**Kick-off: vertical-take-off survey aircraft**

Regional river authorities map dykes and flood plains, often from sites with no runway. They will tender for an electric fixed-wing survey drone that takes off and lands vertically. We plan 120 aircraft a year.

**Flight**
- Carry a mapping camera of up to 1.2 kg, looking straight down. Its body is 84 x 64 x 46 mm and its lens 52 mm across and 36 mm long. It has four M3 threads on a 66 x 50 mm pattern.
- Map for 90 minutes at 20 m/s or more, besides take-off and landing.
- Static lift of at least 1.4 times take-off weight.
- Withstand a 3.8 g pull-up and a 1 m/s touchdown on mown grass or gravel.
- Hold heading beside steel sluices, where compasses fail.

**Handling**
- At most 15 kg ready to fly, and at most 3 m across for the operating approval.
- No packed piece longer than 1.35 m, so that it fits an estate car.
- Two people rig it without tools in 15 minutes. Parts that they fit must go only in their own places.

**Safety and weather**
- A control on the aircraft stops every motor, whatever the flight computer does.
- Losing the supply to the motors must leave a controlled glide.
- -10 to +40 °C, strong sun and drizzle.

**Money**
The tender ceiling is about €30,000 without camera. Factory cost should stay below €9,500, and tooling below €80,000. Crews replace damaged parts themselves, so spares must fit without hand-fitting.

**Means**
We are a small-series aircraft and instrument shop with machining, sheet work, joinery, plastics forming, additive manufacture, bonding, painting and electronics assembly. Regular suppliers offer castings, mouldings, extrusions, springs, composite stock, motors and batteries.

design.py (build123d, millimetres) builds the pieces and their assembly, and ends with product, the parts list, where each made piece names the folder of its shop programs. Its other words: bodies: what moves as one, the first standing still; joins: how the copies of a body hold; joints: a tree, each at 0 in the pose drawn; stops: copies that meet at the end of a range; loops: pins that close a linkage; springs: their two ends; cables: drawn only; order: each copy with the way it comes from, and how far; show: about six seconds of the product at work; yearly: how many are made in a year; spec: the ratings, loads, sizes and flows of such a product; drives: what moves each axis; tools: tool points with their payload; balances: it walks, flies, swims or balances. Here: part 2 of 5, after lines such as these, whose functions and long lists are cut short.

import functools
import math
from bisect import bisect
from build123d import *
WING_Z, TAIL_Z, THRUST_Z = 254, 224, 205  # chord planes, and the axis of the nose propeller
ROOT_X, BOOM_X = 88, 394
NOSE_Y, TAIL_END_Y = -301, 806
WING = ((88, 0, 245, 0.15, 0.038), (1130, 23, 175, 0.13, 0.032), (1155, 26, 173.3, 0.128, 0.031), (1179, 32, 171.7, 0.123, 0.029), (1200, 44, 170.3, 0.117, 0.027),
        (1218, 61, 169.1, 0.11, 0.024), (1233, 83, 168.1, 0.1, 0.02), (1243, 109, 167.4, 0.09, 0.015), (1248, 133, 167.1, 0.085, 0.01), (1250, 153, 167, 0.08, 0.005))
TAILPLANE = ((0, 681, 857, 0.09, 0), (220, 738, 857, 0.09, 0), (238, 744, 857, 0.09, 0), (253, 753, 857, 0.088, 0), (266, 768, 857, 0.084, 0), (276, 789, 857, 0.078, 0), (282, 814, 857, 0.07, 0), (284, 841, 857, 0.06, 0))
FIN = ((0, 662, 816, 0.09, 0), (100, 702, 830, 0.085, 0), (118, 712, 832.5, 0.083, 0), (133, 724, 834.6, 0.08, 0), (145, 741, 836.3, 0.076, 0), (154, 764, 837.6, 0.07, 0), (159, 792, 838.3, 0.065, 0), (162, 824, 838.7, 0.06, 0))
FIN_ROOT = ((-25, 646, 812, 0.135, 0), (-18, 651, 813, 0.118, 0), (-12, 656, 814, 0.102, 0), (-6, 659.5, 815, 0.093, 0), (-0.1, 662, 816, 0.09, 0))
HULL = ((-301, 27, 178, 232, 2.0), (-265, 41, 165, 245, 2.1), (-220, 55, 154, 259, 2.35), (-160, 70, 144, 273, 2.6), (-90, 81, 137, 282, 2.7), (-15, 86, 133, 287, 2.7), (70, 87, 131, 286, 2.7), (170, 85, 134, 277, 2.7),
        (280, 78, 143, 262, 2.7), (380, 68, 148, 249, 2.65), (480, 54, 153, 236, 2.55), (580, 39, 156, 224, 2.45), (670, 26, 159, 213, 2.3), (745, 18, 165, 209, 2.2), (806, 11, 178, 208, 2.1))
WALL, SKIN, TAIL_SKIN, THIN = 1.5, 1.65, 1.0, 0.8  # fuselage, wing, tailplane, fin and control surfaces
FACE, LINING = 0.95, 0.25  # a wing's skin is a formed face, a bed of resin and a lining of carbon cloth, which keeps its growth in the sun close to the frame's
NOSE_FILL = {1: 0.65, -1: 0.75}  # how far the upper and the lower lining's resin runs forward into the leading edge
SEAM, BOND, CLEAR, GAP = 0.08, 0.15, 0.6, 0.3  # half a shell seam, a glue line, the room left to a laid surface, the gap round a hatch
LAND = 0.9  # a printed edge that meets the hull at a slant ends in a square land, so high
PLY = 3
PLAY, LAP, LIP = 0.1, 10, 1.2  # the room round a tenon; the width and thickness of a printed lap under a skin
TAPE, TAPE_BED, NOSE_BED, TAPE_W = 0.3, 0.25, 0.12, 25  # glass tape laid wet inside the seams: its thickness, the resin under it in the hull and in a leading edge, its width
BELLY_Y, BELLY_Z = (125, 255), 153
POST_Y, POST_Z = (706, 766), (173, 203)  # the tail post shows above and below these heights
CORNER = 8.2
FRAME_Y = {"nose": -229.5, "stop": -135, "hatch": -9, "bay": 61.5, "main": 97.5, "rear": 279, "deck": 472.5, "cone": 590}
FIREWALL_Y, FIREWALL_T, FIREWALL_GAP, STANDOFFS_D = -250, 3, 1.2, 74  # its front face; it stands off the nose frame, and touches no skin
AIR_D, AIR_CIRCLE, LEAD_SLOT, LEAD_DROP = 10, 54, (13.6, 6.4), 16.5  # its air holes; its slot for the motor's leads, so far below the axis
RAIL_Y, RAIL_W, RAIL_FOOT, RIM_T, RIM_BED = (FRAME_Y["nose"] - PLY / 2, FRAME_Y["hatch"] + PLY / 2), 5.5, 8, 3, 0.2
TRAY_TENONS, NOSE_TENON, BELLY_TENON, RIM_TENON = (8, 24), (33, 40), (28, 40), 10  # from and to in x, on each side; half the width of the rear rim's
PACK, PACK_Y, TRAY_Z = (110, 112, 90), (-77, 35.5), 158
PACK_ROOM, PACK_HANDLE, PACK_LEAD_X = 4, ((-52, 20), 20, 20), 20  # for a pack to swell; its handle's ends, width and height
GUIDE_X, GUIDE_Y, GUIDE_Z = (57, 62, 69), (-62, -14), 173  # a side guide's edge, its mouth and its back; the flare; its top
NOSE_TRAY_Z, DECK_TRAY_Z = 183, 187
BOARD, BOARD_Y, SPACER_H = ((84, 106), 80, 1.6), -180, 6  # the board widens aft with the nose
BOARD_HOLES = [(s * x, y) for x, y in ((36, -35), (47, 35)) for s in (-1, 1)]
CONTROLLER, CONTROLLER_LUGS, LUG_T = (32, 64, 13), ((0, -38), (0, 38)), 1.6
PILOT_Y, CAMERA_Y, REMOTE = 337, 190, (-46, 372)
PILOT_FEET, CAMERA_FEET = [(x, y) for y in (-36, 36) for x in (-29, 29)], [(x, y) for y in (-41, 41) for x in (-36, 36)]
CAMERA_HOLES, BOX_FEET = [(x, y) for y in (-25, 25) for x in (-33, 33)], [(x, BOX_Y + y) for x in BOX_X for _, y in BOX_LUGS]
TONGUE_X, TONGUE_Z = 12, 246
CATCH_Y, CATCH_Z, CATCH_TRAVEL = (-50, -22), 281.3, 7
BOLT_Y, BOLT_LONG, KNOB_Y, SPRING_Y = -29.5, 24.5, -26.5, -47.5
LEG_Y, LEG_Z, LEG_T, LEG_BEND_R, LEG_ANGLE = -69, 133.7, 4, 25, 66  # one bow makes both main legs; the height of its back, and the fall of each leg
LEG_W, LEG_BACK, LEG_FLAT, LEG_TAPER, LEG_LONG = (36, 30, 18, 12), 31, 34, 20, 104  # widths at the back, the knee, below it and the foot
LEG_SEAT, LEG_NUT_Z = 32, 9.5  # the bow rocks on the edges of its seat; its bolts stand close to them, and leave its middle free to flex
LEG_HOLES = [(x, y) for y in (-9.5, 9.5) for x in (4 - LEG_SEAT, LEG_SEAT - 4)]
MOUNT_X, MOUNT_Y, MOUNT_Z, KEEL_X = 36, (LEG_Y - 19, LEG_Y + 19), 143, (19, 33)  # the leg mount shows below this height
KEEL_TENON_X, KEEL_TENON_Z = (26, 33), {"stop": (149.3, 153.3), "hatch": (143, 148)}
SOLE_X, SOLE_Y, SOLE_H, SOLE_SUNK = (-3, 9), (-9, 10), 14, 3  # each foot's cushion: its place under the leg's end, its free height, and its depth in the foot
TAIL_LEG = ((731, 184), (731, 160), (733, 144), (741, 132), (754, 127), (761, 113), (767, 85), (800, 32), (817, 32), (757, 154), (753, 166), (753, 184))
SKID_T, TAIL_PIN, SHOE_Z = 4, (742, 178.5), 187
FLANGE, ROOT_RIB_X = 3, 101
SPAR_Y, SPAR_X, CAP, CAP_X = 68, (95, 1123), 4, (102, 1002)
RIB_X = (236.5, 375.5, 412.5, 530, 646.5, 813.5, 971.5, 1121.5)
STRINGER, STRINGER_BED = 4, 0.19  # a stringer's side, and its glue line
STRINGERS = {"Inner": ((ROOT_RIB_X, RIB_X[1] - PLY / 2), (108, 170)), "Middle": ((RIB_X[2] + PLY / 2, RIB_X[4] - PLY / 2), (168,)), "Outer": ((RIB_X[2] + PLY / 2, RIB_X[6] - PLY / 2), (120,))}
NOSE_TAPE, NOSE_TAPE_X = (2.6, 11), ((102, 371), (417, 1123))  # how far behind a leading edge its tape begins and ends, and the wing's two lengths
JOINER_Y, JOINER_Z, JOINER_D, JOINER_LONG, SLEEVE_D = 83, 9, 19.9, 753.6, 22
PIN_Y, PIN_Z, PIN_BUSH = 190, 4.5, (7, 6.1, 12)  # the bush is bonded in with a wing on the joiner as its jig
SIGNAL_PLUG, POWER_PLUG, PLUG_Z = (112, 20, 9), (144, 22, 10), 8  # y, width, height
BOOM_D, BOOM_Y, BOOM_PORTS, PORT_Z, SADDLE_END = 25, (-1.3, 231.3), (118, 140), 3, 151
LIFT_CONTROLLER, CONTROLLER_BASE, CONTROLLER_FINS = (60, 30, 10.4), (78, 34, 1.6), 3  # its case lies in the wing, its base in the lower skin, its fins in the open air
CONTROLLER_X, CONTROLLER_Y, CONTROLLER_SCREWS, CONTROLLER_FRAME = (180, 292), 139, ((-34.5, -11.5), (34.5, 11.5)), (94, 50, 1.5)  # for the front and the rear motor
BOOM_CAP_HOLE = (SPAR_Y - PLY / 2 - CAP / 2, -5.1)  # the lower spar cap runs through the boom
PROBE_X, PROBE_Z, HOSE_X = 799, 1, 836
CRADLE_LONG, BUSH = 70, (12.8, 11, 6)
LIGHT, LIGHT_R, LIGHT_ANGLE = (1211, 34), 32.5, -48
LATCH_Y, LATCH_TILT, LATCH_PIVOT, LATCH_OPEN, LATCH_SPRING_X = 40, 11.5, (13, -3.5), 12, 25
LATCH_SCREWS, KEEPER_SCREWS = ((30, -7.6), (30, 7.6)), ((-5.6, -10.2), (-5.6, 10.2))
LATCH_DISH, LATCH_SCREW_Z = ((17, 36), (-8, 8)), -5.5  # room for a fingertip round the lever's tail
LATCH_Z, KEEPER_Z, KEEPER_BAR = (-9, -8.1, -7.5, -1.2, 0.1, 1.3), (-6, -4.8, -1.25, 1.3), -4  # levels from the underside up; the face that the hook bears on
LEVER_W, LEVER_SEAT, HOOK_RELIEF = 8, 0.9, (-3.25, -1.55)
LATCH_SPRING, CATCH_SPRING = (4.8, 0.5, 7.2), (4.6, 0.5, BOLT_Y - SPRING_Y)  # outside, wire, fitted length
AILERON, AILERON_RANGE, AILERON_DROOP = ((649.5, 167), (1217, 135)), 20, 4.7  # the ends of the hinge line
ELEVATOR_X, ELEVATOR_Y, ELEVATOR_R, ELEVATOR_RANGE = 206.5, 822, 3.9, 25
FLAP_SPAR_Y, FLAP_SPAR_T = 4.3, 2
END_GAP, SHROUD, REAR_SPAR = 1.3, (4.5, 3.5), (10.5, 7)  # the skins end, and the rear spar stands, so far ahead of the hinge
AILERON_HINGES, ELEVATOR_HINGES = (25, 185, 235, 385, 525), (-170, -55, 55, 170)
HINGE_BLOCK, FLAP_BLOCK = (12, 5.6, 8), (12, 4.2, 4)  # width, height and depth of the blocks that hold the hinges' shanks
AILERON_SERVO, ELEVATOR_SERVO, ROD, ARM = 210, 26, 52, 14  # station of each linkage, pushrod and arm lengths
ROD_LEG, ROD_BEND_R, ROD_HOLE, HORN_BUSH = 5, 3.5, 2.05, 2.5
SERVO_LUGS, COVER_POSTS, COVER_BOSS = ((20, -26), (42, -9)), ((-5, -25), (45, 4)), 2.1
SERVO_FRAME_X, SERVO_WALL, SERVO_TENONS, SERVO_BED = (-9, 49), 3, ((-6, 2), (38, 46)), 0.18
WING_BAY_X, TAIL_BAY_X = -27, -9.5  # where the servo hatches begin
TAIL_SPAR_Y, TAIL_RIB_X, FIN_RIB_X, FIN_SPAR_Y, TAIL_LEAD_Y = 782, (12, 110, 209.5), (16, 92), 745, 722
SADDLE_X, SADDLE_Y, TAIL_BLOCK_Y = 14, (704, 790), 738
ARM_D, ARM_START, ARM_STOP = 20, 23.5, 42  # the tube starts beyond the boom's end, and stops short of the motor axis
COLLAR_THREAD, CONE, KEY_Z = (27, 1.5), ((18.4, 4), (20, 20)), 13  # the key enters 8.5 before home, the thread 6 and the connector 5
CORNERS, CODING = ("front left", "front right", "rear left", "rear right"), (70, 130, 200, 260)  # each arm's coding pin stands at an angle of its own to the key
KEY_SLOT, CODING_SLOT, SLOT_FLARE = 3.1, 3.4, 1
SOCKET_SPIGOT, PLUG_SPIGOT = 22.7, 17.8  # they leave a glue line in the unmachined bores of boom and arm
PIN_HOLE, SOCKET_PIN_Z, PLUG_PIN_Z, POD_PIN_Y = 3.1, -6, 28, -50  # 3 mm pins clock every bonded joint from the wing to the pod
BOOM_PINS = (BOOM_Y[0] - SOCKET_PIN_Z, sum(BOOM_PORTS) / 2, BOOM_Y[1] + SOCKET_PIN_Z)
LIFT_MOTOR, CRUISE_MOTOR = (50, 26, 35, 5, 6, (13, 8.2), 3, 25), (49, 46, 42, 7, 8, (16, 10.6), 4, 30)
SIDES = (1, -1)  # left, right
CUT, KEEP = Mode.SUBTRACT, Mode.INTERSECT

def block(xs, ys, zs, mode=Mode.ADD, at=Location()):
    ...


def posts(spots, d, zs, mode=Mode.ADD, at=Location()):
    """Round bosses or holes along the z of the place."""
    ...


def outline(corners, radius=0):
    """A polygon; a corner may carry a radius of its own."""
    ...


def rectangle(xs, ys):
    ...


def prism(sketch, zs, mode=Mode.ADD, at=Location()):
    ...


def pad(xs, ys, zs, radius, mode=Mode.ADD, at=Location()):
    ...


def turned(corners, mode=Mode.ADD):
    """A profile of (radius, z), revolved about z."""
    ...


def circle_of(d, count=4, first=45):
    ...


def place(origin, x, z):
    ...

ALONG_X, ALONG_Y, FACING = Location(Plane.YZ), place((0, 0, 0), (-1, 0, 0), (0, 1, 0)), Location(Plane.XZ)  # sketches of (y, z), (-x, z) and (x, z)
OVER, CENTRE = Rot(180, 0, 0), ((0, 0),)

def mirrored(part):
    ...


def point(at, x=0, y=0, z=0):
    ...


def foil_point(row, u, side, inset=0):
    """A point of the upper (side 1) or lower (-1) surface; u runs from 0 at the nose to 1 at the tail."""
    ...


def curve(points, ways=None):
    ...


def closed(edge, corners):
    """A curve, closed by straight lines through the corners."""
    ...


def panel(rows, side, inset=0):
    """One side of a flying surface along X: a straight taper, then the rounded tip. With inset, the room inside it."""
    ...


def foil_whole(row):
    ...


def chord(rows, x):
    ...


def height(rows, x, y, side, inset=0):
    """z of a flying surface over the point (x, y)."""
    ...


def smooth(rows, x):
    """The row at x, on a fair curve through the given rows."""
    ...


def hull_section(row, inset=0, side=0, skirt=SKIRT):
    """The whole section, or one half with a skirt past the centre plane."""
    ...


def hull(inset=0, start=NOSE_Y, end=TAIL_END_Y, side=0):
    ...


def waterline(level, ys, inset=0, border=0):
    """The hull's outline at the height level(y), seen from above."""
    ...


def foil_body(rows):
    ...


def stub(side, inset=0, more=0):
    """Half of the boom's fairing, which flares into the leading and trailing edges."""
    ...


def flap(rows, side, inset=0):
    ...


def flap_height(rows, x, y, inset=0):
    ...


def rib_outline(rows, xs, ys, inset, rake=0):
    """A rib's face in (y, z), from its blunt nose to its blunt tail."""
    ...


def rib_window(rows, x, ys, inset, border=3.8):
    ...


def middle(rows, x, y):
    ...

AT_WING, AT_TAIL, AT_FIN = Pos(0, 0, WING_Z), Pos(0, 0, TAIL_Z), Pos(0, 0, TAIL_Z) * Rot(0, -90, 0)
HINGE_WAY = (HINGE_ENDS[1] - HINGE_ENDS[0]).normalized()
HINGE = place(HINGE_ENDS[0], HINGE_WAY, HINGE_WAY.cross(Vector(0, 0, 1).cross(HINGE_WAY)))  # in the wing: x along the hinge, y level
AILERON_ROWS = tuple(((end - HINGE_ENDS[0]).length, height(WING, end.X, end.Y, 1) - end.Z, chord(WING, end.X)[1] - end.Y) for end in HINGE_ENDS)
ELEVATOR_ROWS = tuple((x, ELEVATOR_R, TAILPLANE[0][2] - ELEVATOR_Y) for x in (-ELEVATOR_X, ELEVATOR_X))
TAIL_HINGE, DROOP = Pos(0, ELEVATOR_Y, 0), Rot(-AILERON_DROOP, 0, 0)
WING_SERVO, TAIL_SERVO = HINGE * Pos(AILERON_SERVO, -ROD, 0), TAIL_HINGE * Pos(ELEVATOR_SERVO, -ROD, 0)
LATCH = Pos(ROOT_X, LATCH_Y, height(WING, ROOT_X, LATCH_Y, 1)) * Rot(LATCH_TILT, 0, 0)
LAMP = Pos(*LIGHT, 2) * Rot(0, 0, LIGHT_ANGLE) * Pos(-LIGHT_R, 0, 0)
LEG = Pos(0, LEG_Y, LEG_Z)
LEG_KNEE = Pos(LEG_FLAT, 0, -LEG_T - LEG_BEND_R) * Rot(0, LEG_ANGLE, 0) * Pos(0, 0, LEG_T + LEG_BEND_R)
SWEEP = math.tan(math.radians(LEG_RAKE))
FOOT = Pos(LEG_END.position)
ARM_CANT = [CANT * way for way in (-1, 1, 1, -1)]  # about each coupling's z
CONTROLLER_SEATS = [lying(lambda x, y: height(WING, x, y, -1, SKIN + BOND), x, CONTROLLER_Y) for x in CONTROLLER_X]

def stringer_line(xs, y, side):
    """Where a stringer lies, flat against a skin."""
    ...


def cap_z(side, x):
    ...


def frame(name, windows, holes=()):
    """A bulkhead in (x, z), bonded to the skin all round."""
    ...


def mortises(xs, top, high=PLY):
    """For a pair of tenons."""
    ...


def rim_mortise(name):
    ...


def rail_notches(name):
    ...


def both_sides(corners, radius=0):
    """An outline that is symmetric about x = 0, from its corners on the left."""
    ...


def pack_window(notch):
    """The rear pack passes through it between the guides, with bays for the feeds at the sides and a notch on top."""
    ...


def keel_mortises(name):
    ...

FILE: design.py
def make_nose_frame():
    """It carries the firewall. Air and a driver pass its large window, the motor's leads the lower one; the slot on top holds the hatch's tongues."""
    windows = both_sides([(17, 186), (43, 192), (43, 214), (17, 226)], 5), both_sides([(19, 165.5), (19, 178)], 3), both_sides([(TONGUE_X + 4.3, TONGUE_Z - 8, 3), (TONGUE_X + 4.3, TONGUE_Z)])
    return frame("nose", [*windows, *mortises(NOSE_TENON, NOSE_TRAY_Z), *rail_notches("nose")], [(x, THRUST_Z + z, 4.5) for x, z in circle_of(STANDOFFS_D)])


def make_stop_frame():
    return frame("stop", [outline(rectangle((-100, 100), (222, 302))), both_sides([(38, 188), (38, 213)], 6), both_sides([(34, 163), (40, 175)], 4), *(outline(rectangle((s * 55, s * 68), (198, 227)), 3) for s in SIDES),
                          *mortises(TRAY_TENONS, TRAY_Z), *mortises(TRAY_TENONS, NOSE_TRAY_Z), *keel_mortises("stop")])


def make_hatch_frame():
    top = TRAY_Z + PACK[2]
    notch = [(36, top + PACK_ROOM, 2), (32, top + 13, 3), (16, top + 13, 2), (13, top + PACK_HANDLE[2] + PACK_ROOM, 3)]  # for the pack's leads and handle
    return frame("hatch", [pack_window(notch), both_sides([(12, 141), (18, 149)], 2), *rail_notches("hatch"), *keel_mortises("hatch")], [(0, CATCH_Z, 5.4)])


def make_bay_frame():
    return frame("bay", [pack_window([]), both_sides([(22, 139.5), (36, 149)], 2), both_sides([(40, 260), (22, 277)], 3)])


def make_main_frame():
    return frame("main", [both_sides([(40, 167), (40, 237)], 10), both_sides([(50, 249), (44, 270, 6), (18, 272, 2), (18, 302, 0)], 4), *(outline(rectangle((s * 55, s * 74), (192, 226)), 6) for s in SIDES),
                          *mortises(TRAY_TENONS, TRAY_Z), *mortises(BELLY_TENON, BELLY_Z + 2.5, 2.5), *mortises((GUIDE_X[0], GUIDE_X[1] + 2), GUIDE_Z)])


def make_rear_frame():
    return frame("rear", [both_sides([(44, 162), (58, DECK_TRAY_Z - 8)], 5), both_sides([(62, DECK_TRAY_Z + 5, 5), (64, 220, 15), (44, 242, 10)]),
                          *mortises(TRAY_TENONS, DECK_TRAY_Z), *mortises(BELLY_TENON, BELLY_Z + 2.5, 2.5), rim_mortise("rear")])


def make_deck_frame():
    return frame("deck", [both_sides([(22, 163), (38, DECK_TRAY_Z - 8)], 4), both_sides([(42, DECK_TRAY_Z + 5), (32, 217)], 6), *mortises(TRAY_TENONS, DECK_TRAY_Z), rim_mortise("deck")])


def make_cone_frame():
    return frame("cone", [both_sides([(18, 166), (30, 189), (18, 213)], 9)])


def tray(frames, halves, top, windows, holes=()):
    """A tray with two tenons in a frame at each end."""
    y0, y1 = FRAME_Y[frames[0]] + PLY / 2, FRAME_Y[frames[1]] - PLY / 2
    with BuildPart() as p:
        prism(both_sides([(halves[0], y0), (halves[1], y1)]), (top - PLY, top))
        for name, side in ((name, side) for name in frames for side in SIDES):
            block([side * x for x in (NOSE_TENON if name == "nose" else TRAY_TENONS)], (FRAME_Y[name] - PLY / 2, FRAME_Y[name] + PLY / 2), (top - PLY, top))
        for xs, ys in windows:
            pad(xs, ys, (top - 5, top + 1), 3, CUT)
        if holes:
            posts(holes, 3.4, (top - 5, top + 1), CUT)
    return p.part


def make_battery_tray():
    return tray(("stop", "main"), (50, 50), TRAY_Z, [(xs, ys) for xs in ((-40, -6), (6, 40)) for ys in ((-123, -96), (-44, -18), (0, 52), (70, 88))])


def make_nose_tray():
    windows = ((-29, 29), (BOARD_Y - 32.5, BOARD_Y + 32.5)), ((-35, -20), (BOARD_Y - 13, BOARD_Y + 9))
    screw_x = circle_of(STANDOFFS_D)[0][0]
    with BuildPart() as p:
        add(tray(("nose", "stop"), (40, 60), NOSE_TRAY_Z, windows, [(x, BOARD_Y + y) for x, y in (*BOARD_HOLES, *CONTROLLER_LUGS)]))
        for x in (-screw_x, screw_x):  # room for the heads of the firewall's lower screws
            pad((x - 5.2, x + 5.2), (FRAME_Y["nose"] - PLY, FRAME_Y["nose"] + 6), (NOSE_TRAY_Z - 5, NOSE_TRAY_Z + 1), 2, CUT)
    return p.part


def make_avionics_tray():
    holes = [(x, PILOT_Y + y) for x, y in PILOT_FEET] + BOX_FEET
    return tray(("rear", "deck"), (66, 44), DECK_TRAY_Z, [((38, 52), (290, 350)), ((-52, -38), (290, 350)), ((-20, 20), (305, 370)), ((-30, 30), (398, 441))], holes)


STANDOFF = FRAME_Y["nose"] - PLY / 2 - FIREWALL_Y - FIREWALL_T


def lead_slot(less=0):
    with BuildSketch() as s:
        with Locations((0, -LEAD_DROP)):
            SlotOverall(*(size - 2 * less for size in LEAD_SLOT))
    return s.sketch


def make_firewall():
    """The motor's mount and heat sink. It has no air holes below, so that the air from the inlet has to rise round the bell."""
    zs = -FIREWALL_T, 0
    with BuildPart() as p:
        prism(Pos(0, -THRUST_Z) * Plane.XZ.to_local_coords(Face(hull_section((0, *smooth(HULL, FIREWALL_Y)[1:]), WALL + FIREWALL_GAP))), zs)
        posts(CENTRE, 17, zs, CUT)
        posts(circle_of(CRUISE_MOTOR[7]) + circle_of(STANDOFFS_D), 4.5, zs, CUT)
        posts(circle_of(AIR_CIRCLE, 12, -30)[:9], AIR_D, zs, CUT)
        prism(lead_slot(), zs, CUT)
    return p.part


def make_leg_mount():
    """It closes the belly over the legs' bow."""
    ys, span, top = (MOUNT_Y[0] + BOND, MOUNT_Y[1] - BOND), (FRAME_Y["stop"] + PLY / 2, FRAME_Y["hatch"] - PLY / 2), TRAY_Z - PLY - 0.1
    with BuildPart() as beams:
        block((-MOUNT_X, MOUNT_X), (ys[0] + 2, ys[1] - 2), (LEG_Z, top))
        for side in SIDES:
            block([side * x for x in KEEL_X], span, (LEG_Z, top - 1.6))  # the straps pass over them
        add(hull(WALL + CLEAR, span[0] - 4, span[1] + 4), mode=KEEP)
    with BuildPart() as p:
        add(hull(0, ys[0] - 4, ys[1] + 4))
        prism(both_sides([(LEG_SEAT, LEG_Z), (LEG_SEAT + 13, MOUNT_Z - 1.5), (LEG_SEAT + 13, MOUNT_Z + 2)]), MOUNT_Y, at=ALONG_Y)
        prism(outline(rectangle(ys, (112, MOUNT_Z - BOND)), CORNER - BOND), (-100, 100), KEEP, ALONG_X)
        prism(waterline(lambda y: MOUNT_Z - BOND - LAND, MOUNT_Y), (112, MOUNT_Z), KEEP)
        add(beams.part)
        for name, side in ((name, side) for name in KEEL_TENON_Z for side in SIDES):
            block([side * x for x in KEEL_TENON_X], (FRAME_Y[name] - PLY / 2, FRAME_Y[name] + PLY / 2), KEEL_TENON_Z[name])
        pad((-19, 19), (-13, 13), (4, 30), 3, CUT, LEG)
        posts(LEG_HOLES, 4.5, (0, LEG_NUT_Z), CUT, LEG)
        with BuildSketch(Plane.XY.offset(LEG_Z + LEG_NUT_Z)):
            with Locations(*((x, LEG_Y + y) for x, y in LEG_HOLES)):
                RegularPolygon(7.3 / 2, 6, major_radius=False)  # for an M4 nut
        extrude(amount=20, mode=CUT)
    return p.part


LEG_BACK_EDGE = ((0, LEG_W[0] / 2), (LEG_BACK, LEG_W[0] / 2), (LEG_FLAT, LEG_W[1] / 2))
LEG_EDGES = [[(x, x * SWEEP + side * wide / 2) for x, wide in zip((0, LEG_TAPER, LEG_LONG), LEG_W[1:])] for side in (-1, 1)]  # front and rear, below the knee


def make_main_legs():
    """One bow, so that a landing bends the strip and not its screws."""
    with BuildPart() as p:
        prism(outline([*((x, -y) for x, y in LEG_BACK_EDGE), *reversed(LEG_BACK_EDGE)]), (-LEG_T, 0))
        revolve(p.faces().sort_by(Axis.X)[-1], Axis((LEG_FLAT, 0, -LEG_T - LEG_BEND_R), (0, 1, 0)), LEG_ANGLE)
        prism(outline([*LEG_EDGES[0], *reversed(LEG_EDGES[1])]), (-LEG_T, 0), at=LEG_KNEE)
        mirror(about=Plane.YZ)
        posts(LEG_HOLES, 4.5, (-LEG_T, 0), CUT)
    return p.part


@functools.cache
def make_left_foot():
    sole, lean = SOLE_H - FOOT.position.Z, Rot(0, LEG_ANGLE, 0)
    socket = lambda half, *xs: [(x, x * SWEEP + y) for x, y in rectangle(xs, (-half, half))]
    cup = lambda more: [(low - more, high + more) for low, high in (SOLE_X, SOLE_Y)]
    with BuildPart() as p:
        pad(*cup(1.5), (sole, 0.5), 1.8)
        chamfer(p.edges().group_by(Axis.Z)[-1], 1.5)
        prism(outline(socket(8.2, -11, 2), 1), (-LEG_T / 2 - 1.7, LEG_T / 2 + 1.7), at=lean)
        prism(outline(socket(LEG_W[3] / 2 + 0.45, -14, 0)), (-LEG_T / 2 - BOND, LEG_T / 2 + BOND), CUT, lean)
        block(*cup(BOND), (sole, sole + SOLE_SUNK), CUT)
    return p.part


def make_foot_sole():
    """A bump stop of microcellular polyurethane, 0.45 g/cm3, in (y, z): it gives a landing its stroke and its damping."""
    (front, rear), half = SOLE_Y, (SOLE_X[1] - SOLE_X[0]) / 2
    with BuildPart() as p:
        prism(outline([(front, SOLE_H + SOLE_SUNK), (front, 9, 4), (front - 8, 5, 2), (front - 4, 0, 3), (rear, 0, 3), (rear, SOLE_H + SOLE_SUNK)]), (-half, half))
    return p.part


def make_right_foot():
    return mirrored(make_left_foot())


def make_tail_leg():
    with BuildPart() as p:
        prism(outline([(*c, 2 if c[1] in (TAIL_LEG[0][1], TAIL_LEG[7][1]) else 8) for c in TAIL_LEG]), (-SKID_T / 2, SKID_T / 2))
        posts([TAIL_PIN], 4.2, (-SKID_T, SKID_T), CUT)
    return p.part


def make_tail_foot():
    front, rear = (Vector(TAIL_LEG[k]) for k in (7, 8))
    up_front, up_rear = ((Vector(TAIL_LEG[k]) - tip) / (TAIL_LEG[k][1] - tip.Y) for k, tip in ((6, front), (9, rear)))
    shoe = lambda wall, low, high: [tuple(tip + Vector(s * wall, 0) + way * rise)[:2] for tip, s, way, rise in ((front, -1, up_front, high), (front, -1, up_front, low), (rear, 1, up_rear, low), (rear, 1, up_rear, high))]
    with BuildPart() as p:
        prism(outline(shoe(1.7, -2, 8), 1), (-SKID_T / 2 - 1.4, SKID_T / 2 + 1.4))
        prism(outline(shoe(BOND, 0, 9)), (-SKID_T / 2 - BOND, SKID_T / 2 + BOND), CUT)
    return p.part


def cone_plug(zs):
    """What closes an opening in the tail cone."""
    ys = POST_Y[0] + BOND, POST_Y[1] - BOND
    with BuildPart() as p:
        add(hull(0, ys[0] - 4, ys[1] + 4))
        prism(outline(rectangle(ys, zs), CORNER - BOND), (-30, 30), KEEP, ALONG_X)
    return p.part


def make_tail_post():
    """The root of the fin: it holds the tailplane and the fin's spar, and leads the servo's wire up."""
    plug = cone_plug((POST_Z[1] + BOND, 232))
    with BuildPart() as p:
        add(AT_FIN * Solid.make_loft([foil_whole(r) for r in FIN_ROOT]))
        prism(both_sides([(5, 207), (SADDLE_X, 214, 1), (SADDLE_X, TAIL_Z)]), SADDLE_Y, at=ALONG_Y)  # the saddle under the root ribs
        block((-20, 20), (TAIL_END_Y - 1, 830), (182, 232), CUT)
        add(hull(-0.1, 630, TAIL_END_Y), mode=CUT)
        prism(tail_section(0.1), (-20, 20), CUT, AT_TAIL * ALONG_X)
        add(plug)
        block((-5.2, 5.2), (POST_Y[0] + 6, POST_Y[1] - 6), (SHOE_Z + 0.1, 213))
        posts([(0, FIN_SPAR_Y)], 6 + 2 * BOND, (SHOE_Z + 2, 232), CUT)
        pad((-2.2, 2.2), (POST_Y[0] - 2, TAIL_LEAD_Y + 3), (SHOE_Z + 2, 202), 1, CUT)
        posts([(0, TAIL_LEAD_Y)], 6, (192, 232), CUT)
    return p.part


def make_tail_shoe():
    """The tail leg's socket, under the cone. Its sleeve laps both halves from inside, and its cheeks hold the post."""
    ys, plug = (POST_Y[0] - LAP, POST_Y[1] + LAP), cone_plug((142, POST_Z[0] - BOND))
    with BuildPart() as sleeve:
        add(hull(WALL + CLEAR, *ys))
        add(hull(WALL + CLEAR + LIP, ys[0] - 3, ys[1] + 3), mode=CUT)
        prism(outline(rectangle(POST_Y, (POST_Z[1], 232)), CORNER), (-30, 30), CUT, ALONG_X)
    with BuildPart() as p:
        add([plug, sleeve.part])
        block((-7, 7), (727, 757), (POST_Z[0] - 2, POST_Z[1] - 1))
        block((-5.2 - BOND, 5.2 + BOND), (720, 760), (SHOE_Z, POST_Z[1]), CUT)
        block((-SKID_T / 2 - BOND, SKID_T / 2 + BOND), (TAIL_LEG[0][0] - BOND, TAIL_LEG[-1][0] + 1), (152, TAIL_LEG[0][1]), CUT)
        posts([TAIL_PIN], 4 + 2 * BOND, (-30, 30), CUT, ALONG_X)
    return p.part


def make_catch_plate():
    with BuildPart() as p:
        pad((-6, 6), CATCH_Y, (0, 2), 1)
        with BuildSketch():
            with Locations((0, KNOB_Y - CATCH_TRAVEL / 2)):
                SlotCenterToCenter(CATCH_TRAVEL, 3.2, rotation=90)
        extrude(amount=2, mode=CUT)
    return p.part


def make_catch_bolt():
    with BuildPart() as p:
        turned([(0, 0), (2.5, 0), (2.5, BOLT_LONG - 1.5), (1.6, BOLT_LONG), (0, BOLT_LONG)])
        posts([(0, KNOB_Y - BOLT_Y)], 3.1, (-3, 3), CUT, ALONG_Y)
    return p.part


# ======== Wing
def plan(at, corners, radius=0):
    """An outline seen from above, from corners at a place."""
    return outline([(point(at, *c[:2]).X, point(at, *c[:2]).Y, *c[2:]) for c in corners], radius)


def servo_opening(at, start, gap=0):
    return plan(at, rectangle((start + gap, 50 - gap), (-30.5 + gap, 9.6 - gap)), 4 - gap)


def probe_notch(gap=0):
    return outline(rectangle((PROBE_X - 6 + gap, PROBE_X + 6 - gap), (0, chord(WING, PROBE_X)[0] + 9 - gap)), 2 - gap)


def controller_openings():
    half, wide = (size / 2 + GAP for size in CONTROLLER_BASE[:2])
    return [plan(at, rectangle((-half, half), (-wide, wide)), 3 + GAP) for at in CONTROLLER_SEATS]


def wing_openings(side, left):
    """What is routed out of a wing skin: aileron, tip light, latch or servo hatch and controllers, probe."""
    with BuildSketch() as light:
        with Locations(LIGHT):
            Circle(LIGHT_R)
    cuts = [plan(HINGE, rectangle((-END_GAP, AILERON_ROWS[1][0] + END_GAP), (-SHROUD[0], 55)), 1.6), light.sketch]
    cuts.append(outline(rectangle((ROOT_X - 8, ROOT_X + 38), (LATCH_Y - 12.3, LATCH_Y + 12.6)), 4) if side > 0 else servo_opening(WING_SERVO, WING_BAY_X))
    return cuts + controller_openings() * (side < 0) + [probe_notch()] * left


def skin_of(side, outer, room, openings):
    """Half a shell on one side of the plane z = 0, trimmed."""
    with BuildPart() as p:
        add(outer)
        for solid in room:
            add(solid, mode=CUT)
        block((-1500, 1500), (-100, 1000), (side * SEAM, -side * 20), CUT)
        for opening in openings:
            prism(opening, (-40, 40), CUT)
    return p.part


def drawn_forward(rows, by):
    """The same sections with a longer nose."""
    return tuple((x, nose - by, tail, *(v * (tail - nose) / (tail - nose + by) for v in thick)) for x, nose, tail, *thick in rows)


@functools.cache
def wing_shell(side, lining=False):
    """The formed face of a wing skin, or its lining, which runs from the leading edge's tape to the trailing edge and ends at the rounded tip."""
    rows, outer, inner = (drawn_forward(WING, NOSE_FILL[side]), SKIN - LINING, SKIN) if lining else (WING, 0, FACE)
    room, cuts = [panel(WING, side, inner), stub(side, inner, 2)], [outline(rectangle((0, ROOT_X + FLANGE + 0.12), (-10, 260))), *wing_openings(side, False)]
    if lining:
        root, tip = ((x, chord(WING, x)[0] + NOSE_TAPE[0]) for x in (ROOT_X, NOSE_TAPE_X[1][1]))
        cuts.append(outline([root, (root[0], -10), (WING[-1][0] + 10, -10), (WING[-1][0] + 10, 260), (tip[0], 260), tip]))
        cuts[1] = plan(HINGE, rectangle((-END_GAP - 0.5, AILERON_ROWS[1][0]), (PLY - REAR_SPAR[0], 60)), 2)  # it leaves the aileron's nose free
    else:  # the sheet thins where it turns into the fairing
        room.append(stub(side, FACE - 0.3, 2) & panel(WING, side, FACE - 0.3))
    return skin_of(side, [panel(rows, side, outer), stub(side, outer)], room, cuts)


def left_shell(side, lining=False):
    with BuildPart() as p:
        add(wing_shell(side, lining))
        prism(probe_notch(), (-40, 40), CUT)
    return p.part


def make_left_upper_skin():
    return left_shell(1)


def make_left_lower_skin():
    return left_shell(-1)


def make_right_upper_skin():
    return mirrored(wing_shell(1))


def make_right_lower_skin():
    return mirrored(wing_shell(-1))


def make_controller_frame():
    """Bonded on the lower lining, round an opening."""
    (long, wide, thick), (half, across) = CONTROLLER_FRAME, (size / 2 + 0.5 for size in LIFT_CONTROLLER[:2])
    with BuildPart() as p:
        pad((-long / 2, long / 2), (-wide / 2, wide / 2), (0, thick), 8)
        posts(CONTROLLER_SCREWS, 7.6, (0, 5.5))
        pad((-half, half), (-across, across), (0, thick), 2.5, CUT)
        posts(CONTROLLER_SCREWS, 4, (0, 5.5), CUT)
    return p.part


def web(upper, lower):
    """The face of a spar, between two rows of points."""
    a, b = curve(upper), curve(lower)
    return Face(Wire([a, Edge.make_line(a @ 1, b @ 1), b, Edge.make_line(b @ 0, a @ 0)]))


def spar_edge(rows, xs, y, side, inset):
    return [Vector(x, side * min(side * height(rows, x, y + s * PLY / 2, side, inset) for s in SIDES)) for x in (xs[0] + (xs[1] - xs[0]) * k / 8 for k in range(9))]


def servo_tenons(rows, at, spar):
    """Where a servo frame's two tenons lie in a spar, in (x, z): on its neutral axis."""
    spans = [[point(at, x, spar - at.position.Y).X for x in xs] for xs in SERVO_TENONS]
    return [(xs, [middle(rows, sum(xs) / 2, spar) + s * PLY / 2 for s in (-1, 1)]) for xs in spans]


def servo_mortises(rows, at, spar):
    for (x0, x1), (z0, z1) in servo_tenons(rows, at, spar):
        block((x0 - PLAY, x1 + PLAY), (z0 - PLAY, z1 + PLAY), (-PLY, PLY), CUT)


def make_main_spar():
    with BuildPart() as p:
        prism(web(*(spar_edge(WING, SPAR_X, SPAR_Y, side, SKIN + BOND) for side in SIDES)), (-PLY / 2, PLY / 2))
        for side in SIDES:  # the end that enters the root rib
            block((SPAR_X[0], ROOT_RIB_X), (JOINER_Z + side * 10, JOINER_Z + side * 30), (-PLY, PLY), CUT)
        for x in RIB_X[:-1]:
            block((x - 1.6, x + 1.6), (middle(WING, x, SPAR_Y), 40), (-PLY, PLY), CUT)
        block((RIB_X[-1] - 1.6, SPAR_X[1]), (middle(WING, RIB_X[-1], SPAR_Y), 40), (-PLY, PLY), CUT)
        posts([(BOOM_X, 0)], BOOM_D + 0.2, (-PLY, PLY), CUT)
        block((BOOM_X - BOOM_D / 2 - 0.1, BOOM_X + BOOM_D / 2 + 0.1), (-20, 0), (-PLY, PLY), CUT)
        posts([(x, middle(WING, x, SPAR_Y)) for x in (470, 590, 700, 750, 930)], 11, (-PLY, PLY), CUT)
        pad((HOSE_X - 6, HOSE_X + 6), (PROBE_Z - 2.2, PROBE_Z + 2.4), (-PLY, PLY), 2, CUT)
        servo_mortises(WING, WING_SERVO, SPAR_Y)
    return p.part


def make_rear_spar():
    def edge(side):
        out = []
        for x in (-0.8 + 540 * k / 12 for k in range(13)):
            spots = [point(HINGE, x, -REAR_SPAR[0] + s * PLY / 2) for s in SIDES]
            out.append(Vector(x, side * min(side * (height(WING, q.X, q.Y, side, SKIN + BOND) - q.Z) for q in spots)))
        return out
    with BuildPart() as p:
        prism(web(edge(1), edge(-1)), (-PLY / 2, PLY / 2))
        posts([(x, 0) for x in AILERON_HINGES], 2.5, (-PLY, PLY), CUT)
    return p.part


def taped_rib(rows, x, end, skin):
    """A rib's blank: its nose steps down under the leading edge's tape."""
    xs, nose = (x - PLY / 2, x + PLY / 2), chord(rows, x + PLY / 2)[0]
    prism(rib_outline(rows, xs, (nose + NOSE_TAPE[1] + 1.5, end), skin + BOND), (-PLY / 2, PLY / 2))
    prism(rib_outline(rows, xs, (nose + 6, nose + NOSE_TAPE[1] + 2), skin + NOSE_BED + TAPE + 0.3), (-PLY / 2, PLY / 2))


def nose_tape(rows, xs, skin):
    """Folded into a leading edge, half on each skin."""
    def filling(stations, ys, inset):
        return Solid.make_loft([(Pos(x, 0, 0) * ALONG_X * rib_outline(rows, [x], [chord(rows, x)[0] + y for y in ys], inset)).outer_wire() for x in stations], ruled=True)
    start = NOSE_TAPE[0] + (rows is not WING)
    with BuildPart() as p:
        add(filling(xs, (start, NOSE_TAPE[1]), skin + NOSE_BED))
        add(filling(xs, (start + 0.5, NOSE_TAPE[1] + 0.5), skin + NOSE_BED + TAPE), mode=CUT)
    return p.part


def make_left_outer_tape():
    with BuildPart() as p:
        add(nose_tape(WING, NOSE_TAPE_X[1], SKIN))
        prism(probe_notch(), (-40, 40), CUT)
    return p.part


def stringer(name):
    xs, _ = STRINGERS[name]
    with BuildPart() as p:
        block((0, xs[1] - xs[0] - 2 * BOND), (-STRINGER / 2, STRINGER / 2), (-STRINGER / 2, STRINGER / 2))
    return p.part


def make_inner_stringer():
    return stringer("Inner")


def make_middle_stringer():
    return stringer("Middle")


def make_outer_stringer():
    return stringer("Outer")

def stringer_seats(x):
    """Where stringers cross a rib, in its (y, z), each with its y axis toward the skin."""
    lines = [(stringer_line(xs, y, side), x - xs[0], side) for xs, ys in STRINGERS.values() if xs[0] < x < xs[1] for y in ys for side in SIDES]
    return [place((point(at, u).Y, point(at, u).Z, 0), Vector(*(side * v for v in tuple(point(at, y=1) - at.position)[1:]), 0), (0, 0, 1)) for at, u, side in lines]


def wing_rib(x):
    """A rib that drops over the spar, notched for its caps and the stringers."""
    xs, inset, (nose, tail) = (x - PLY / 2, x + PLY / 2), SKIN + BOND, chord(WING, x)
    end = tail - 20 if x < AILERON[0][0] else AILERON[0][1] + (xs[1] - AILERON[0][0]) * HINGE_WAY.Y / HINGE_WAY.X - REAR_SPAR[0] - PLY / 2 - 0.02
    through = (-PLY, PLY)
    with BuildPart() as p:
        taped_rib(WING, x, end, SKIN)
        block((SPAR_Y - 1.6, SPAR_Y + 1.6), (-20, middle(WING, x, SPAR_Y)), through, CUT)
        for side in SIDES if x < CAP_X[1] else ():
            block((SPAR_Y - PLY / 2 - CAP - 0.2, SPAR_Y - PLY / 2 + 0.1), (cap_z(side, x) - side * (CAP / 2 + 0.15), side * 40), through, CUT)
        prism(rib_window(WING, x, (nose + 17, SPAR_Y - 12), inset), through, CUT)
        if x < BOOM_X:
            posts([(JOINER_Y, JOINER_Z)], SLEEVE_D + 0.2, through, CUT)
        if x == RIB_X[1]:  # the arms' leads pass under it into the boom
            prism(outline([(99, -20, 0), (SADDLE_END - 2, -20, 0), (SADDLE_END - 2, 10), (99, 18.2)], 2), through, CUT)
        else:
            prism(rib_window(WING, x, (99 if x < 500 else 78, min(end - 7, nose + 0.66 * (tail - nose))), inset, 3.4), through, CUT)
        half = STRINGER / 2 + PLAY
        for seat in stringer_seats(x):
            prism(outline([(-half - 4.5, 0.5), (-half - 2, -half - 2, 1), (half + 2, -half - 2, 1), (half + 4.5, 0.5)]), (-PLY / 2, PLY / 2), at=seat)
            block((-half, half), (-half, 9), through, CUT, seat)
    return p.part


def make_inner_rib():
    return wing_rib(RIB_X[0])


def make_inner_boom_rib():
    return wing_rib(RIB_X[1])


def make_outer_boom_rib():
    return wing_rib(RIB_X[2])


def make_panel_rib():
    return wing_rib(RIB_X[3])


def make_aileron_rib():
    return wing_rib(RIB_X[4])


def make_servo_rib():
    return wing_rib(RIB_X[5])


def make_outer_rib():
    return wing_rib(RIB_X[6])


def make_tip_rib():
    return wing_rib(RIB_X[7])


@functools.cache
def make_left_root_rib():
    face, xs = ROOT_X + FLANGE, (ROOT_X, ROOT_RIB_X)
    with BuildPart() as p:
        prism(Plane.YZ.to_local_coords(Face(foil_whole((0, *WING[0][1:])))), (ROOT_X, face), at=ALONG_X)
        prism(rib_outline(WING, xs, (5, 234), SKIN + RIM_BED), (face, ROOT_RIB_X), at=ALONG_X)
        prism(rib_outline(WING, (ROOT_X + 42,), (LATCH_Y - 15, LATCH_Y + 15), SKIN + RIM_BED + 0.1), (face, ROOT_X + 42), at=ALONG_X)
        block((13, 50), (-30, 20), (-40, -16), CUT, LATCH)
        for ys in ((9, 22), (169, 182), (200, 214)):
            prism(rib_window(WING, ROOT_X, ys, SKIN + RIM_BED, 2), (face, ROOT_RIB_X), CUT, ALONG_X)
        block((-1, 37.2), (-11.2, 11.2), (-9, 8), CUT, LATCH)
        block((-1, FLANGE + 1), (-14.2, 14.2), (0, 8), CUT, LATCH)
        posts(LATCH_SCREWS, 3.5, (-14.5, -8), CUT, LATCH)
        block((SPAR_X[0], ROOT_RIB_X), (SPAR_Y - 1.6, SPAR_Y + 1.6), (JOINER_Z - 10.1, JOINER_Z + 10.1), CUT)
        posts([(JOINER_Y, JOINER_Z)], SLEEVE_D + 0.2, xs, CUT, ALONG_X)
        posts([(PIN_Y, PIN_Z)], 6.2, xs, CUT, ALONG_X)
        for y, wide, high in (SIGNAL_PLUG, POWER_PLUG):
            block(xs, (y - wide / 2 - 0.1, y + wide / 2 + 0.1), (PLUG_Z - high / 2 - 0.1, PLUG_Z + high / 2 + 0.1), CUT)
    return p.part


def make_right_root_rib():
    return mirrored(make_left_root_rib())


def make_sleeve_cradle():
    """It passes the joiner's load from the end of the sleeve into the spar's web."""
    with BuildPart() as p:
        block((-CRADLE_LONG / 2, CRADLE_LONG / 2), (SPAR_Y + PLY / 2, JOINER_Y - 5), (JOINER_Z - 7.5, JOINER_Z + 7.5))
        posts([(JOINER_Y, JOINER_Z)], SLEEVE_D + 0.2, (-CRADLE_LONG, CRADLE_LONG), CUT, ALONG_X)
    return p.part


def make_boom():
    with BuildPart() as p:
        posts(CENTRE, BOOM_D, BOOM_Y, at=ALONG_Y)
        posts(CENTRE, BOOM_D - 2, BOOM_Y, CUT, ALONG_Y)
        posts([(y, PORT_Z) for y in BOOM_PORTS], 13, (-20, 20), CUT, ALONG_X)
        posts([BOOM_CAP_HOLE], 6.5, (-20, 20), CUT, ALONG_X)
        posts([(0, y) for y in BOOM_PINS], PIN_HOLE, (0, 20), CUT)
    return p.part


def make_boom_saddle():
    half, ys = (RIB_X[2] - RIB_X[1] - PLY) / 2, (SPAR_Y + PLY / 2, SADDLE_END)
    with BuildPart() as p:
        prism(rib_outline(WING, (BOOM_X + half,), ys, SKIN + RIM_BED), (-half, half), at=ALONG_X)
        block((-20, 20), (0, 200), (-20, 0), CUT)
        posts(CENTRE, BOOM_D + 0.2, (0, 200), CUT, ALONG_Y)
        for y in BOOM_PORTS:
            pad((y - 7, y + 7), (-5, PORT_Z + 7), (-20, 20), 3, CUT, ALONG_X)
        pad((99.5, 111), (13.6, 18), (-20, 20), 1.5, CUT, ALONG_X)
        posts([(0, BOOM_PINS[1])], PIN_HOLE, (0, 30), CUT)
    return p.part


@functools.cache
def make_left_lens():
    with BuildPart() as p:
        add(foil_body(WING))
        posts([LIGHT], 2 * (LIGHT_R - BOND), (-20, 20), KEEP)
        pad((-4, 9.1), (-7.1, 7.1), (-2.1, 2.1), 1, CUT, LAMP)
    return p.part


def make_right_lens():
    return mirrored(make_left_lens())


def make_probe_socket():
    nose = chord(WING, PROBE_X)[0]
    with BuildPart() as p:
        add(foil_body(WING))
        prism(probe_notch(BOND), (-20, 20), KEEP)
        posts([(-PROBE_X, PROBE_Z)], 9, (nose - 6, nose + 6), at=ALONG_Y)
        posts([(-PROBE_X, PROBE_Z)], 5 + 2 * BOND, (0, 40), CUT, ALONG_Y)
    return p.part


# ======== Wing latch: a rocker whose hook drops behind the keeper's bar
def make_latch_housing():
    bottom, seat, floor, ledge, under, top = LATCH_Z
    with BuildPart() as p:
        prism(outline([(0.3, -14, 1), (47, -14, 13.9), (47, 14, 13.9), (0.3, 14, 1)]), (under, top))
        pad((0.3, 37), (-11, 11), (bottom, under), 4)
        pad((4, 36), (-4.2, 4.2), (floor, top), 2.1, CUT)
        block((0, 8), (-4.2, 4.2), (ledge, top), CUT)
        posts([(LATCH_SPRING_X, 0)], 5.2, (seat, 0), CUT)
        posts(LATCH_SCREWS, 2.8, (bottom, top), CUT)
        posts(LATCH_SCREWS, 5, (LATCH_SCREW_Z, top), CUT)
        pad(*LATCH_DISH, (-3, top), 5, CUT)
        posts([LATCH_PIVOT], 2, (-15, 15), CUT, FACING)
    return p.part


def make_latch_lever():
    *_, ledge, _, top = LATCH_Z
    hook, sides = KEEPER_BAR - 0.3, (-LEVER_W / 2, LEVER_W / 2)
    with BuildPart() as p:
        prism(outline([(34, top, 0.6), (-9, top, 0.6), (-9, -0.8), (-5.9, -3.9), (hook, -3.9), (hook, ledge), (6.5, ledge, 2), (10, -6.2, 2), (16, -6.2, 2), (19, -3.1, 2), (34, -3.1)]), sides)
        posts([LATCH_PIVOT, HOOK_RELIEF], 2.1, sides, CUT)
        posts([(LATCH_SPRING_X, 0)], 5.2, (LEVER_SEAT, 4), CUT, FACING)
    return p.part


def make_latch_keeper():
    bottom, floor, ledge, top = KEEPER_Z
    with BuildPart() as p:
        pad((-11, -0.3), (-14, 14), (bottom, top), 1.5)
        pad((-16, KEEPER_BAR), (-6.3, 6.3), (floor, top), 2.1, CUT)
        block((-8, 0), (-4.2, 4.2), (ledge, top), CUT)
        posts(KEEPER_SCREWS, 2.8, (bottom, top), CUT)
        posts(KEEPER_SCREWS, 5, (-2, top), CUT)
    return p.part


def coil(outside, wire, long):
    return tube(outside, outside - 2 * wire, long)


def make_latch_spring():
    return coil(*LATCH_SPRING)


def make_catch_spring():
    return coil(*CATCH_SPRING)


# ======== Control surfaces and their linkages
def hinge_slots(rows, stations):
    return [outline(rectangle((x - 3, x + 3), (-15, -0.4 * flap_height(rows, x, 0))), 1.1) for x in stations]


def flap_skin(rows, stations, side):
    return skin_of(side, flap(rows, side), [flap(rows, side, THIN)], hinge_slots(rows, stations))


def make_aileron_skin_a():
    """Upper on the left, lower on the right."""
    return flap_skin(AILERON_ROWS, AILERON_HINGES, 1)


def make_aileron_skin_b():
    return flap_skin(AILERON_ROWS, AILERON_HINGES, -1)


def make_elevator_skin():
    return flap_skin(ELEVATOR_ROWS, ELEVATOR_HINGES, 1)


def flap_spar(rows, stations):
    ends = [(r[0], flap_height(rows, r[0], FLAP_SPAR_Y + FLAP_SPAR_T / 2, THIN + 0.1)) for r in rows]
    with BuildPart() as p:
        prism(outline([*((x, -z) for x, z in ends), *reversed(ends)]), (-FLAP_SPAR_T / 2, FLAP_SPAR_T / 2))
        posts([(x, 0) for x in stations], 2.5, (-PLY, PLY), CUT)
    return p.part


def make_aileron_spar():
    return flap_spar(AILERON_ROWS, AILERON_HINGES)


def make_elevator_spar():
    return flap_spar(ELEVATOR_ROWS, ELEVATOR_HINGES)


def drilled_block(size):
    with BuildPart() as p:
        block((-size[0] / 2, size[0] / 2), (-size[1] / 2, size[1] / 2), (0, size[2]))
        posts(CENTRE, 2.5, (0, size[2]), CUT)
    return p.part


def make_hinge_block():
    return drilled_block(HINGE_BLOCK)


def make_flap_block():
    return drilled_block(FLAP_BLOCK)


def horn(rows, x, droop):
    """Bonded to the underside."""
    under = [(y, -flap_height(rows, x, y) - 0.08) for y in (2.5, 19)]
    eye = -ARM * math.sin(math.radians(-droop)), -ARM * math.cos(math.radians(droop))
    with BuildPart() as p:
        prism(outline([*under, *((y, z - 1.2) for y, z in reversed(under))]), (-6, 6), at=ALONG_X)
        prism(outline([(y, z - 0.5) for y, z in under] + [(eye[0] + 2, eye[1] - 2), (eye[0] - 2, eye[1] + 1.8)]), (-1, 1), at=ALONG_X)
        posts([eye], 6, (-1, 1), at=ALONG_X)
        posts([eye], HORN_BUSH + 0.2, (-2, 2), CUT, ALONG_X)
    return p.part


def make_aileron_horn():
    return horn(AILERON_ROWS, AILERON_SERVO, AILERON_DROOP)


def make_elevator_horn():
    return horn(ELEVATOR_ROWS, ELEVATOR_SERVO, 0)


def make_pushrod():
    with BuildPart() as p:
        with BuildLine() as path:
            FilletPolyline((ROD_LEG, 0), (-ROD_LEG, 0), (-ROD_LEG, ROD), (ROD_LEG, ROD), radius=ROD_BEND_R)
        with BuildSketch(Plane.YZ.offset(ROD_LEG)):
            Circle(1)
        sweep(path=path.wire())
    return p.part


def cover_seats(rows, at):
    """For each cover screw: its place, and the level under its head."""
    return [(x, y, min(height(rows, (q := point(at, x, y + dy)).X, q.Y, -1) - q.Z for dy in (-3, 3)) - 0.2) for x, y in COVER_POSTS]


def overhead(rows, xs, ys, inset):
    """All that lies above the inside of a patch of the upper skin."""
    arcs = [curve([Vector(x, y, height(rows, x, y, 1, inset)) for y in (ys[0] + (ys[1] - ys[0]) * k / 8 for k in range(9))]) for x in xs]
    return Solid.make_loft([closed(arc, [Vector(x, y, 50) for y in reversed(ys)]) for x, arc in zip(xs, arcs)], ruled=True)


def servo_frame(rows, at, start, ys, spar, skin):
    """A box that is bonded to the upper skin all round and to a spar over its whole height, and tenoned into it. The servo's lugs and the cover are screwed to its underside.."""
    (x0, x1), surface = SERVO_FRAME_X, Location(at.inverse())
    toward = 1 if spar > at.position.Y else -1
    face, near = spar - toward * PLY / 2, (at.position.X - 30, at.position.X + 70)
    low = max(height(rows, x, face - 2 * toward, -1, skin + CLEAR) for x in near)
    with BuildPart() as flange:
        block(near, (face, face - 2 * toward), (low, 30), at=surface)
        block(SERVO_FRAME_X, (-50, 50), (-30, 30), KEEP)
    with BuildPart() as p:
        block(SERVO_FRAME_X, ys, (0.75, 30))
        block((x0 + SERVO_WALL, x1 - SERVO_WALL), (ys[0] + SERVO_WALL * (toward > 0), ys[1] - SERVO_WALL * (toward < 0)), (4.6, 30), CUT)
        add(flange.part)
        block((start + 0.5, 0), (ys[0], -10), (0.75, 3))  # in a wing, the airspeed sensor's shelf
        posts(SERVO_LUGS, 5.6, (0.75, 5.8))
        block(near, (face, face + 20 * toward), (-30, 50), CUT, surface)
        add(surface * overhead(rows, near, (at.position.Y - 42, at.position.Y + 18), skin + SERVO_BED), mode=CUT)
        for xs, zs in servo_tenons(rows, at, spar):
            block(xs, (face, face + PLY * toward), zs, at=surface)
        block((-4, 38.3), (-22.3, 8.3), (0, 6), CUT)
        for x, y, seat in cover_seats(rows, at):
            posts([(x, y)], 6, (seat + COVER_BOSS, 1))
            posts([(x, y)], 1.7, (seat, 6), CUT)
        posts(SERVO_LUGS, 1.7, (0, 6), CUT)
    return p.part


@functools.cache
def make_left_servo_frame():
    return servo_frame(WING, WING_SERVO, WING_BAY_X, (-40, 12), SPAR_Y, SKIN)


def make_right_servo_frame():
    return mirrored(make_left_servo_frame())


def make_tail_servo_frame():
    return servo_frame(TAILPLANE, TAIL_SERVO, TAIL_BAY_X, (-31, 12), TAIL_SPAR_Y, TAIL_SKIN)


def servo_cover(rows, at, start, skin):
    with BuildPart() as p:
        add(panel(rows, -1))
        prism(servo_opening(at, start, GAP), (-30, -1), KEEP)
        add(panel(rows, -1, skin), mode=CUT)
        for x, y, seat in cover_seats(rows, at):
            posts([(x, y)], 6, (seat, seat + COVER_BOSS), at=at)
            posts([(x, y)], 2.4, (seat - 1, seat + 3), CUT, at)
        pad((-1.8, 1.8), (-8.5, 15), (-20, 0), 1, CUT, at)
    return p.part


@functools.cache
def make_left_servo_cover():
    return servo_cover(WING, WING_SERVO, WING_BAY_X, SKIN)


def make_right_servo_cover():
    return mirrored(make_left_servo_cover())


def make_tail_servo_cover():
    return servo_cover(TAILPLANE, TAIL_SERVO, TAIL_BAY_X, TAIL_SKIN)


# ======== Tail
def tail_section(more):
    """The tailplane's root section in (y, z), a glue line larger."""
    _, nose, tail, thick, camber = TAILPLANE[0]
    return Plane.YZ.to_local_coords(Face(foil_whole((0, nose - more, tail + more, thick + 2 * more / (tail - nose), camber))))


def tail_openings(side):
    with BuildSketch() as holes:
        with Locations(*[(0, y) for y in (FIN_SPAR_Y, TAIL_LEAD_Y)[:1 + (side < 0)]]):
            Circle(3.2)
    x = ELEVATOR_X + END_GAP
    return [plan(TAIL_HINGE, rectangle((-x, x), (-SHROUD[1], 50)), 1.6), *holes.sketch.faces()] + [servo_opening(TAIL_SERVO, TAIL_BAY_X)] * (side < 0)


def tail_skin(side):
    with BuildPart() as p:
        add(skin_of(side, panel(TAILPLANE, side), [panel(TAILPLANE, side, TAIL_SKIN)], []))
        mirror(about=Plane.YZ)
        for opening in tail_openings(side):
            prism(opening, (-40, 40), CUT)
    return p.part


def make_tail_upper_skin():
    return tail_skin(1)


def make_tail_lower_skin():
    return tail_skin(-1)


def tail_web(half, y):
    with BuildPart() as p:
        prism(web(*(spar_edge(TAILPLANE, (0, half), y, side, TAIL_SKIN + BOND) for side in SIDES)), (-PLY / 2, PLY / 2))
        mirror(about=Plane.YZ)
    return p.part


def make_tail_spar():
    with BuildPart() as p:
        add(tail_web(TAILPLANE[1][0], TAIL_SPAR_Y))
        for x in (s * x for x in TAIL_RIB_X for s in SIDES):
            block((x - 1.6, x + 1.6), (0, 20), (-PLY, PLY), CUT)
        servo_mortises(TAILPLANE, TAIL_SERVO, TAIL_SPAR_Y)
    return p.part


def make_tail_rear_spar():
    with BuildPart() as p:
        add(tail_web(TAIL_RIB_X[2] - PLY / 2, ELEVATOR_Y - REAR_SPAR[1]))
        posts([(x, 0) for x in ELEVATOR_HINGES], 2.5, (-PLY, PLY), CUT)
    return p.part


def tail_rib(x):
    with BuildPart() as p:
        taped_rib(TAILPLANE, x, ELEVATOR_Y + 12 if x > ELEVATOR_X else ELEVATOR_Y - REAR_SPAR[1] - PLY / 2, TAIL_SKIN)
        block((TAIL_SPAR_Y - 1.6, TAIL_SPAR_Y + 1.6), (-20, 0), (-PLY, PLY), CUT)
        if x == TAIL_RIB_X[0]:
            prism(rib_window(TAILPLANE, x, (718, 766), TAIL_SKIN + BOND, 3), (-PLY, PLY), CUT)
    return p.part


def make_tail_root_rib():
    return tail_rib(TAIL_RIB_X[0])


def make_tail_middle_rib():
    return tail_rib(TAIL_RIB_X[1])


def make_tail_tip_rib():
    return tail_rib(TAIL_RIB_X[2])


def make_tail_block():
    """Between the root ribs: it ties them and the tail spar to the fin's spar, which stands in the post.."""
    half = TAIL_RIB_X[0] - PLY / 2 - PLAY
    with BuildPart() as p:
        prism(rib_outline(TAILPLANE, (half,), (TAIL_BLOCK_Y, TAIL_SPAR_Y - PLY / 2), TAIL_SKIN + CLEAR), (-half, half), at=ALONG_X)
        posts([(0, FIN_SPAR_Y)], 6 + 2 * BOND, (-20, 20), CUT)
        block((4.3, half), (TAIL_BLOCK_Y, 761), (-3.6, -0.6), CUT)  # the servo's lead
        pad((-6, 2.5), (753, 775), (-20, 20), 2, CUT)
    return p.part


def make_tail_tape():
    with BuildPart() as p:
        add(nose_tape(TAILPLANE, (0, TAIL_RIB_X[2] + PLY / 2), TAIL_SKIN))
        mirror(about=Plane.YZ)
    return p.part


def fin_root():
    """What is routed off the fin's root, so that it sits on the tailplane."""
    _, nose, tail, *_ = TAILPLANE[0]
    top = curve([Vector(q.Z + 0.12, q.Y - 0.1) for q in (foil_point(TAILPLANE[0], k / 16, 1) for k in range(3, 17))])
    return Face(closed(top, [Vector(-10, tail), Vector(-10, nose - 6), Vector(0, nose - 6), Vector(3.2, nose - 1)]))


def make_fin_left_skin():
    return skin_of(-1, panel(FIN, -1), [panel(FIN, -1, THIN)], [fin_root()])


def make_fin_right_skin():
    return skin_of(1, panel(FIN, 1), [panel(FIN, 1, THIN)], [fin_root()])


def fin_rib(x):
    with BuildPart() as p:
        taped_rib(FIN, x, chord(FIN, x + PLY / 2)[1] - 22, THIN)
        posts([(FIN_SPAR_Y, 0)], 6.1, (-PLY, PLY), CUT)
    return p.part


def make_fin_root_rib():
    return fin_rib(FIN_RIB_X[0])


def make_fin_top_rib():
    return fin_rib(FIN_RIB_X[1])


# ======== Arm couplings
COLLAR_THREAD_Z = (9.5, 17)
SOCKET_OUTSIDE = ((11, -24), (SOCKET_SPIGOT / 2, -23.4), (SOCKET_SPIGOT / 2, 0), (13.7, 0), (13.7, 2.5), (12.3, 2.5), (12.3, 5.5), (12.7, 5.5), (COLLAR_THREAD[0] / 2, 6.3), (COLLAR_THREAD[0] / 2, 14.7), (12.7, 15.5), (12, 15.5), (12, 19.7), (11.7, 20))
SOCKET_INSIDE = ((CONE[1][0] / 2 + 0.3, 20), (CONE[1][0] / 2 - 0.015, 19.7), (CONE[0][0] / 2, CONE[0][1]), (7.05, CONE[0][1]), (7.05, -10), (9.5, -10), (9.5, -24))
PLUG_OUTSIDE = ((8.9, 4.6), (CONE[0][0] / 2 + 0.04, 5.1), (CONE[1][0] / 2 - 0.015, 20), (12.2, 20), (12.5, 20.3), (12.5, ARM_START), (PLUG_SPIGOT / 2, ARM_START), (PLUG_SPIGOT / 2, 47.4), (8.6, 48))
COLLAR_OUTSIDE = ((15, 1.5), (16, 5), (16, 24, 9), (12.4, 32.5))
COLLAR_INSIDE = ((10.5, 32.5), (10.2, 32.2), (10.2, ARM_START), (13.7, ARM_START), (13.7, COLLAR_THREAD_Z[1]),
                 *((COLLAR_THREAD[0] / 2, z) for z in reversed(COLLAR_THREAD_Z)), (13.95, COLLAR_THREAD_Z[0] - 0.5), (13.95, 2.2), (14.3, 1.5))


def radial(angle, z, radius=0):
    """A place on an arm whose z points away from the arm's axis."""
    return Rot(0, 0, angle) * Pos(radius, 0, z) * ALONG_X


def coupling_slots(k):
    return (0, KEY_SLOT), (CODING[k], CODING_SLOT)


def plug_holes(k):
    """Angle and z of the holes for the key, the coding pin, and the pin that sets the tube to its cant."""
    return (0, KEY_Z), (CODING[k], KEY_Z), (180 + ARM_CANT[k], PLUG_PIN_Z)


def coupling_socket(k):
    face = CONE[1][1]
    with BuildPart() as p:
        turned(SOCKET_OUTSIDE + SOCKET_INSIDE)
        for angle, wide in coupling_slots(k):
            prism(both_sides([(wide / 2, KEY_Z - 2), (wide / 2, face - SLOT_FLARE), (wide / 2 + SLOT_FLARE + 1, face + 1)]), (8, 15), CUT, radial(angle, 0))
        posts(CENTRE, PIN_HOLE, (0, 14), CUT, radial(0, SOCKET_PIN_Z))
    return p.part


def coupling_plug(k):
    with BuildPart() as p:
        turned(PLUG_OUTSIDE + ((7.05, 48), (7.05, 4.6)))
        for angle, z in plug_holes(k):
            posts(CENTRE, PIN_HOLE, (0, 14), CUT, radial(angle, z))
    return p.part


def make_front_left_coupling_socket():
    return coupling_socket(0)


def make_front_right_coupling_socket():
    return coupling_socket(1)


def make_rear_left_coupling_socket():
    return coupling_socket(2)


def make_rear_right_coupling_socket():
    return coupling_socket(3)


def make_front_left_coupling_plug():
    return coupling_plug(0)


def make_front_right_coupling_plug():
    return coupling_plug(1)


def make_rear_left_coupling_plug():
    return coupling_plug(2)


def make_rear_right_coupling_plug():
    return coupling_plug(3)


def arm_tube(reach):
    """Drilled at each end for a pin."""
    with BuildPart() as p:
        posts(CENTRE, ARM_D, (ARM_START, reach - ARM_STOP))
        posts(CENTRE, ARM_D - 2, (ARM_START, reach - ARM_STOP), CUT)
        for z in (PLUG_PIN_Z, reach + POD_PIN_Y):
            posts(CENTRE, PIN_HOLE, (0, 14), CUT, radial(180, z))
    return p.part
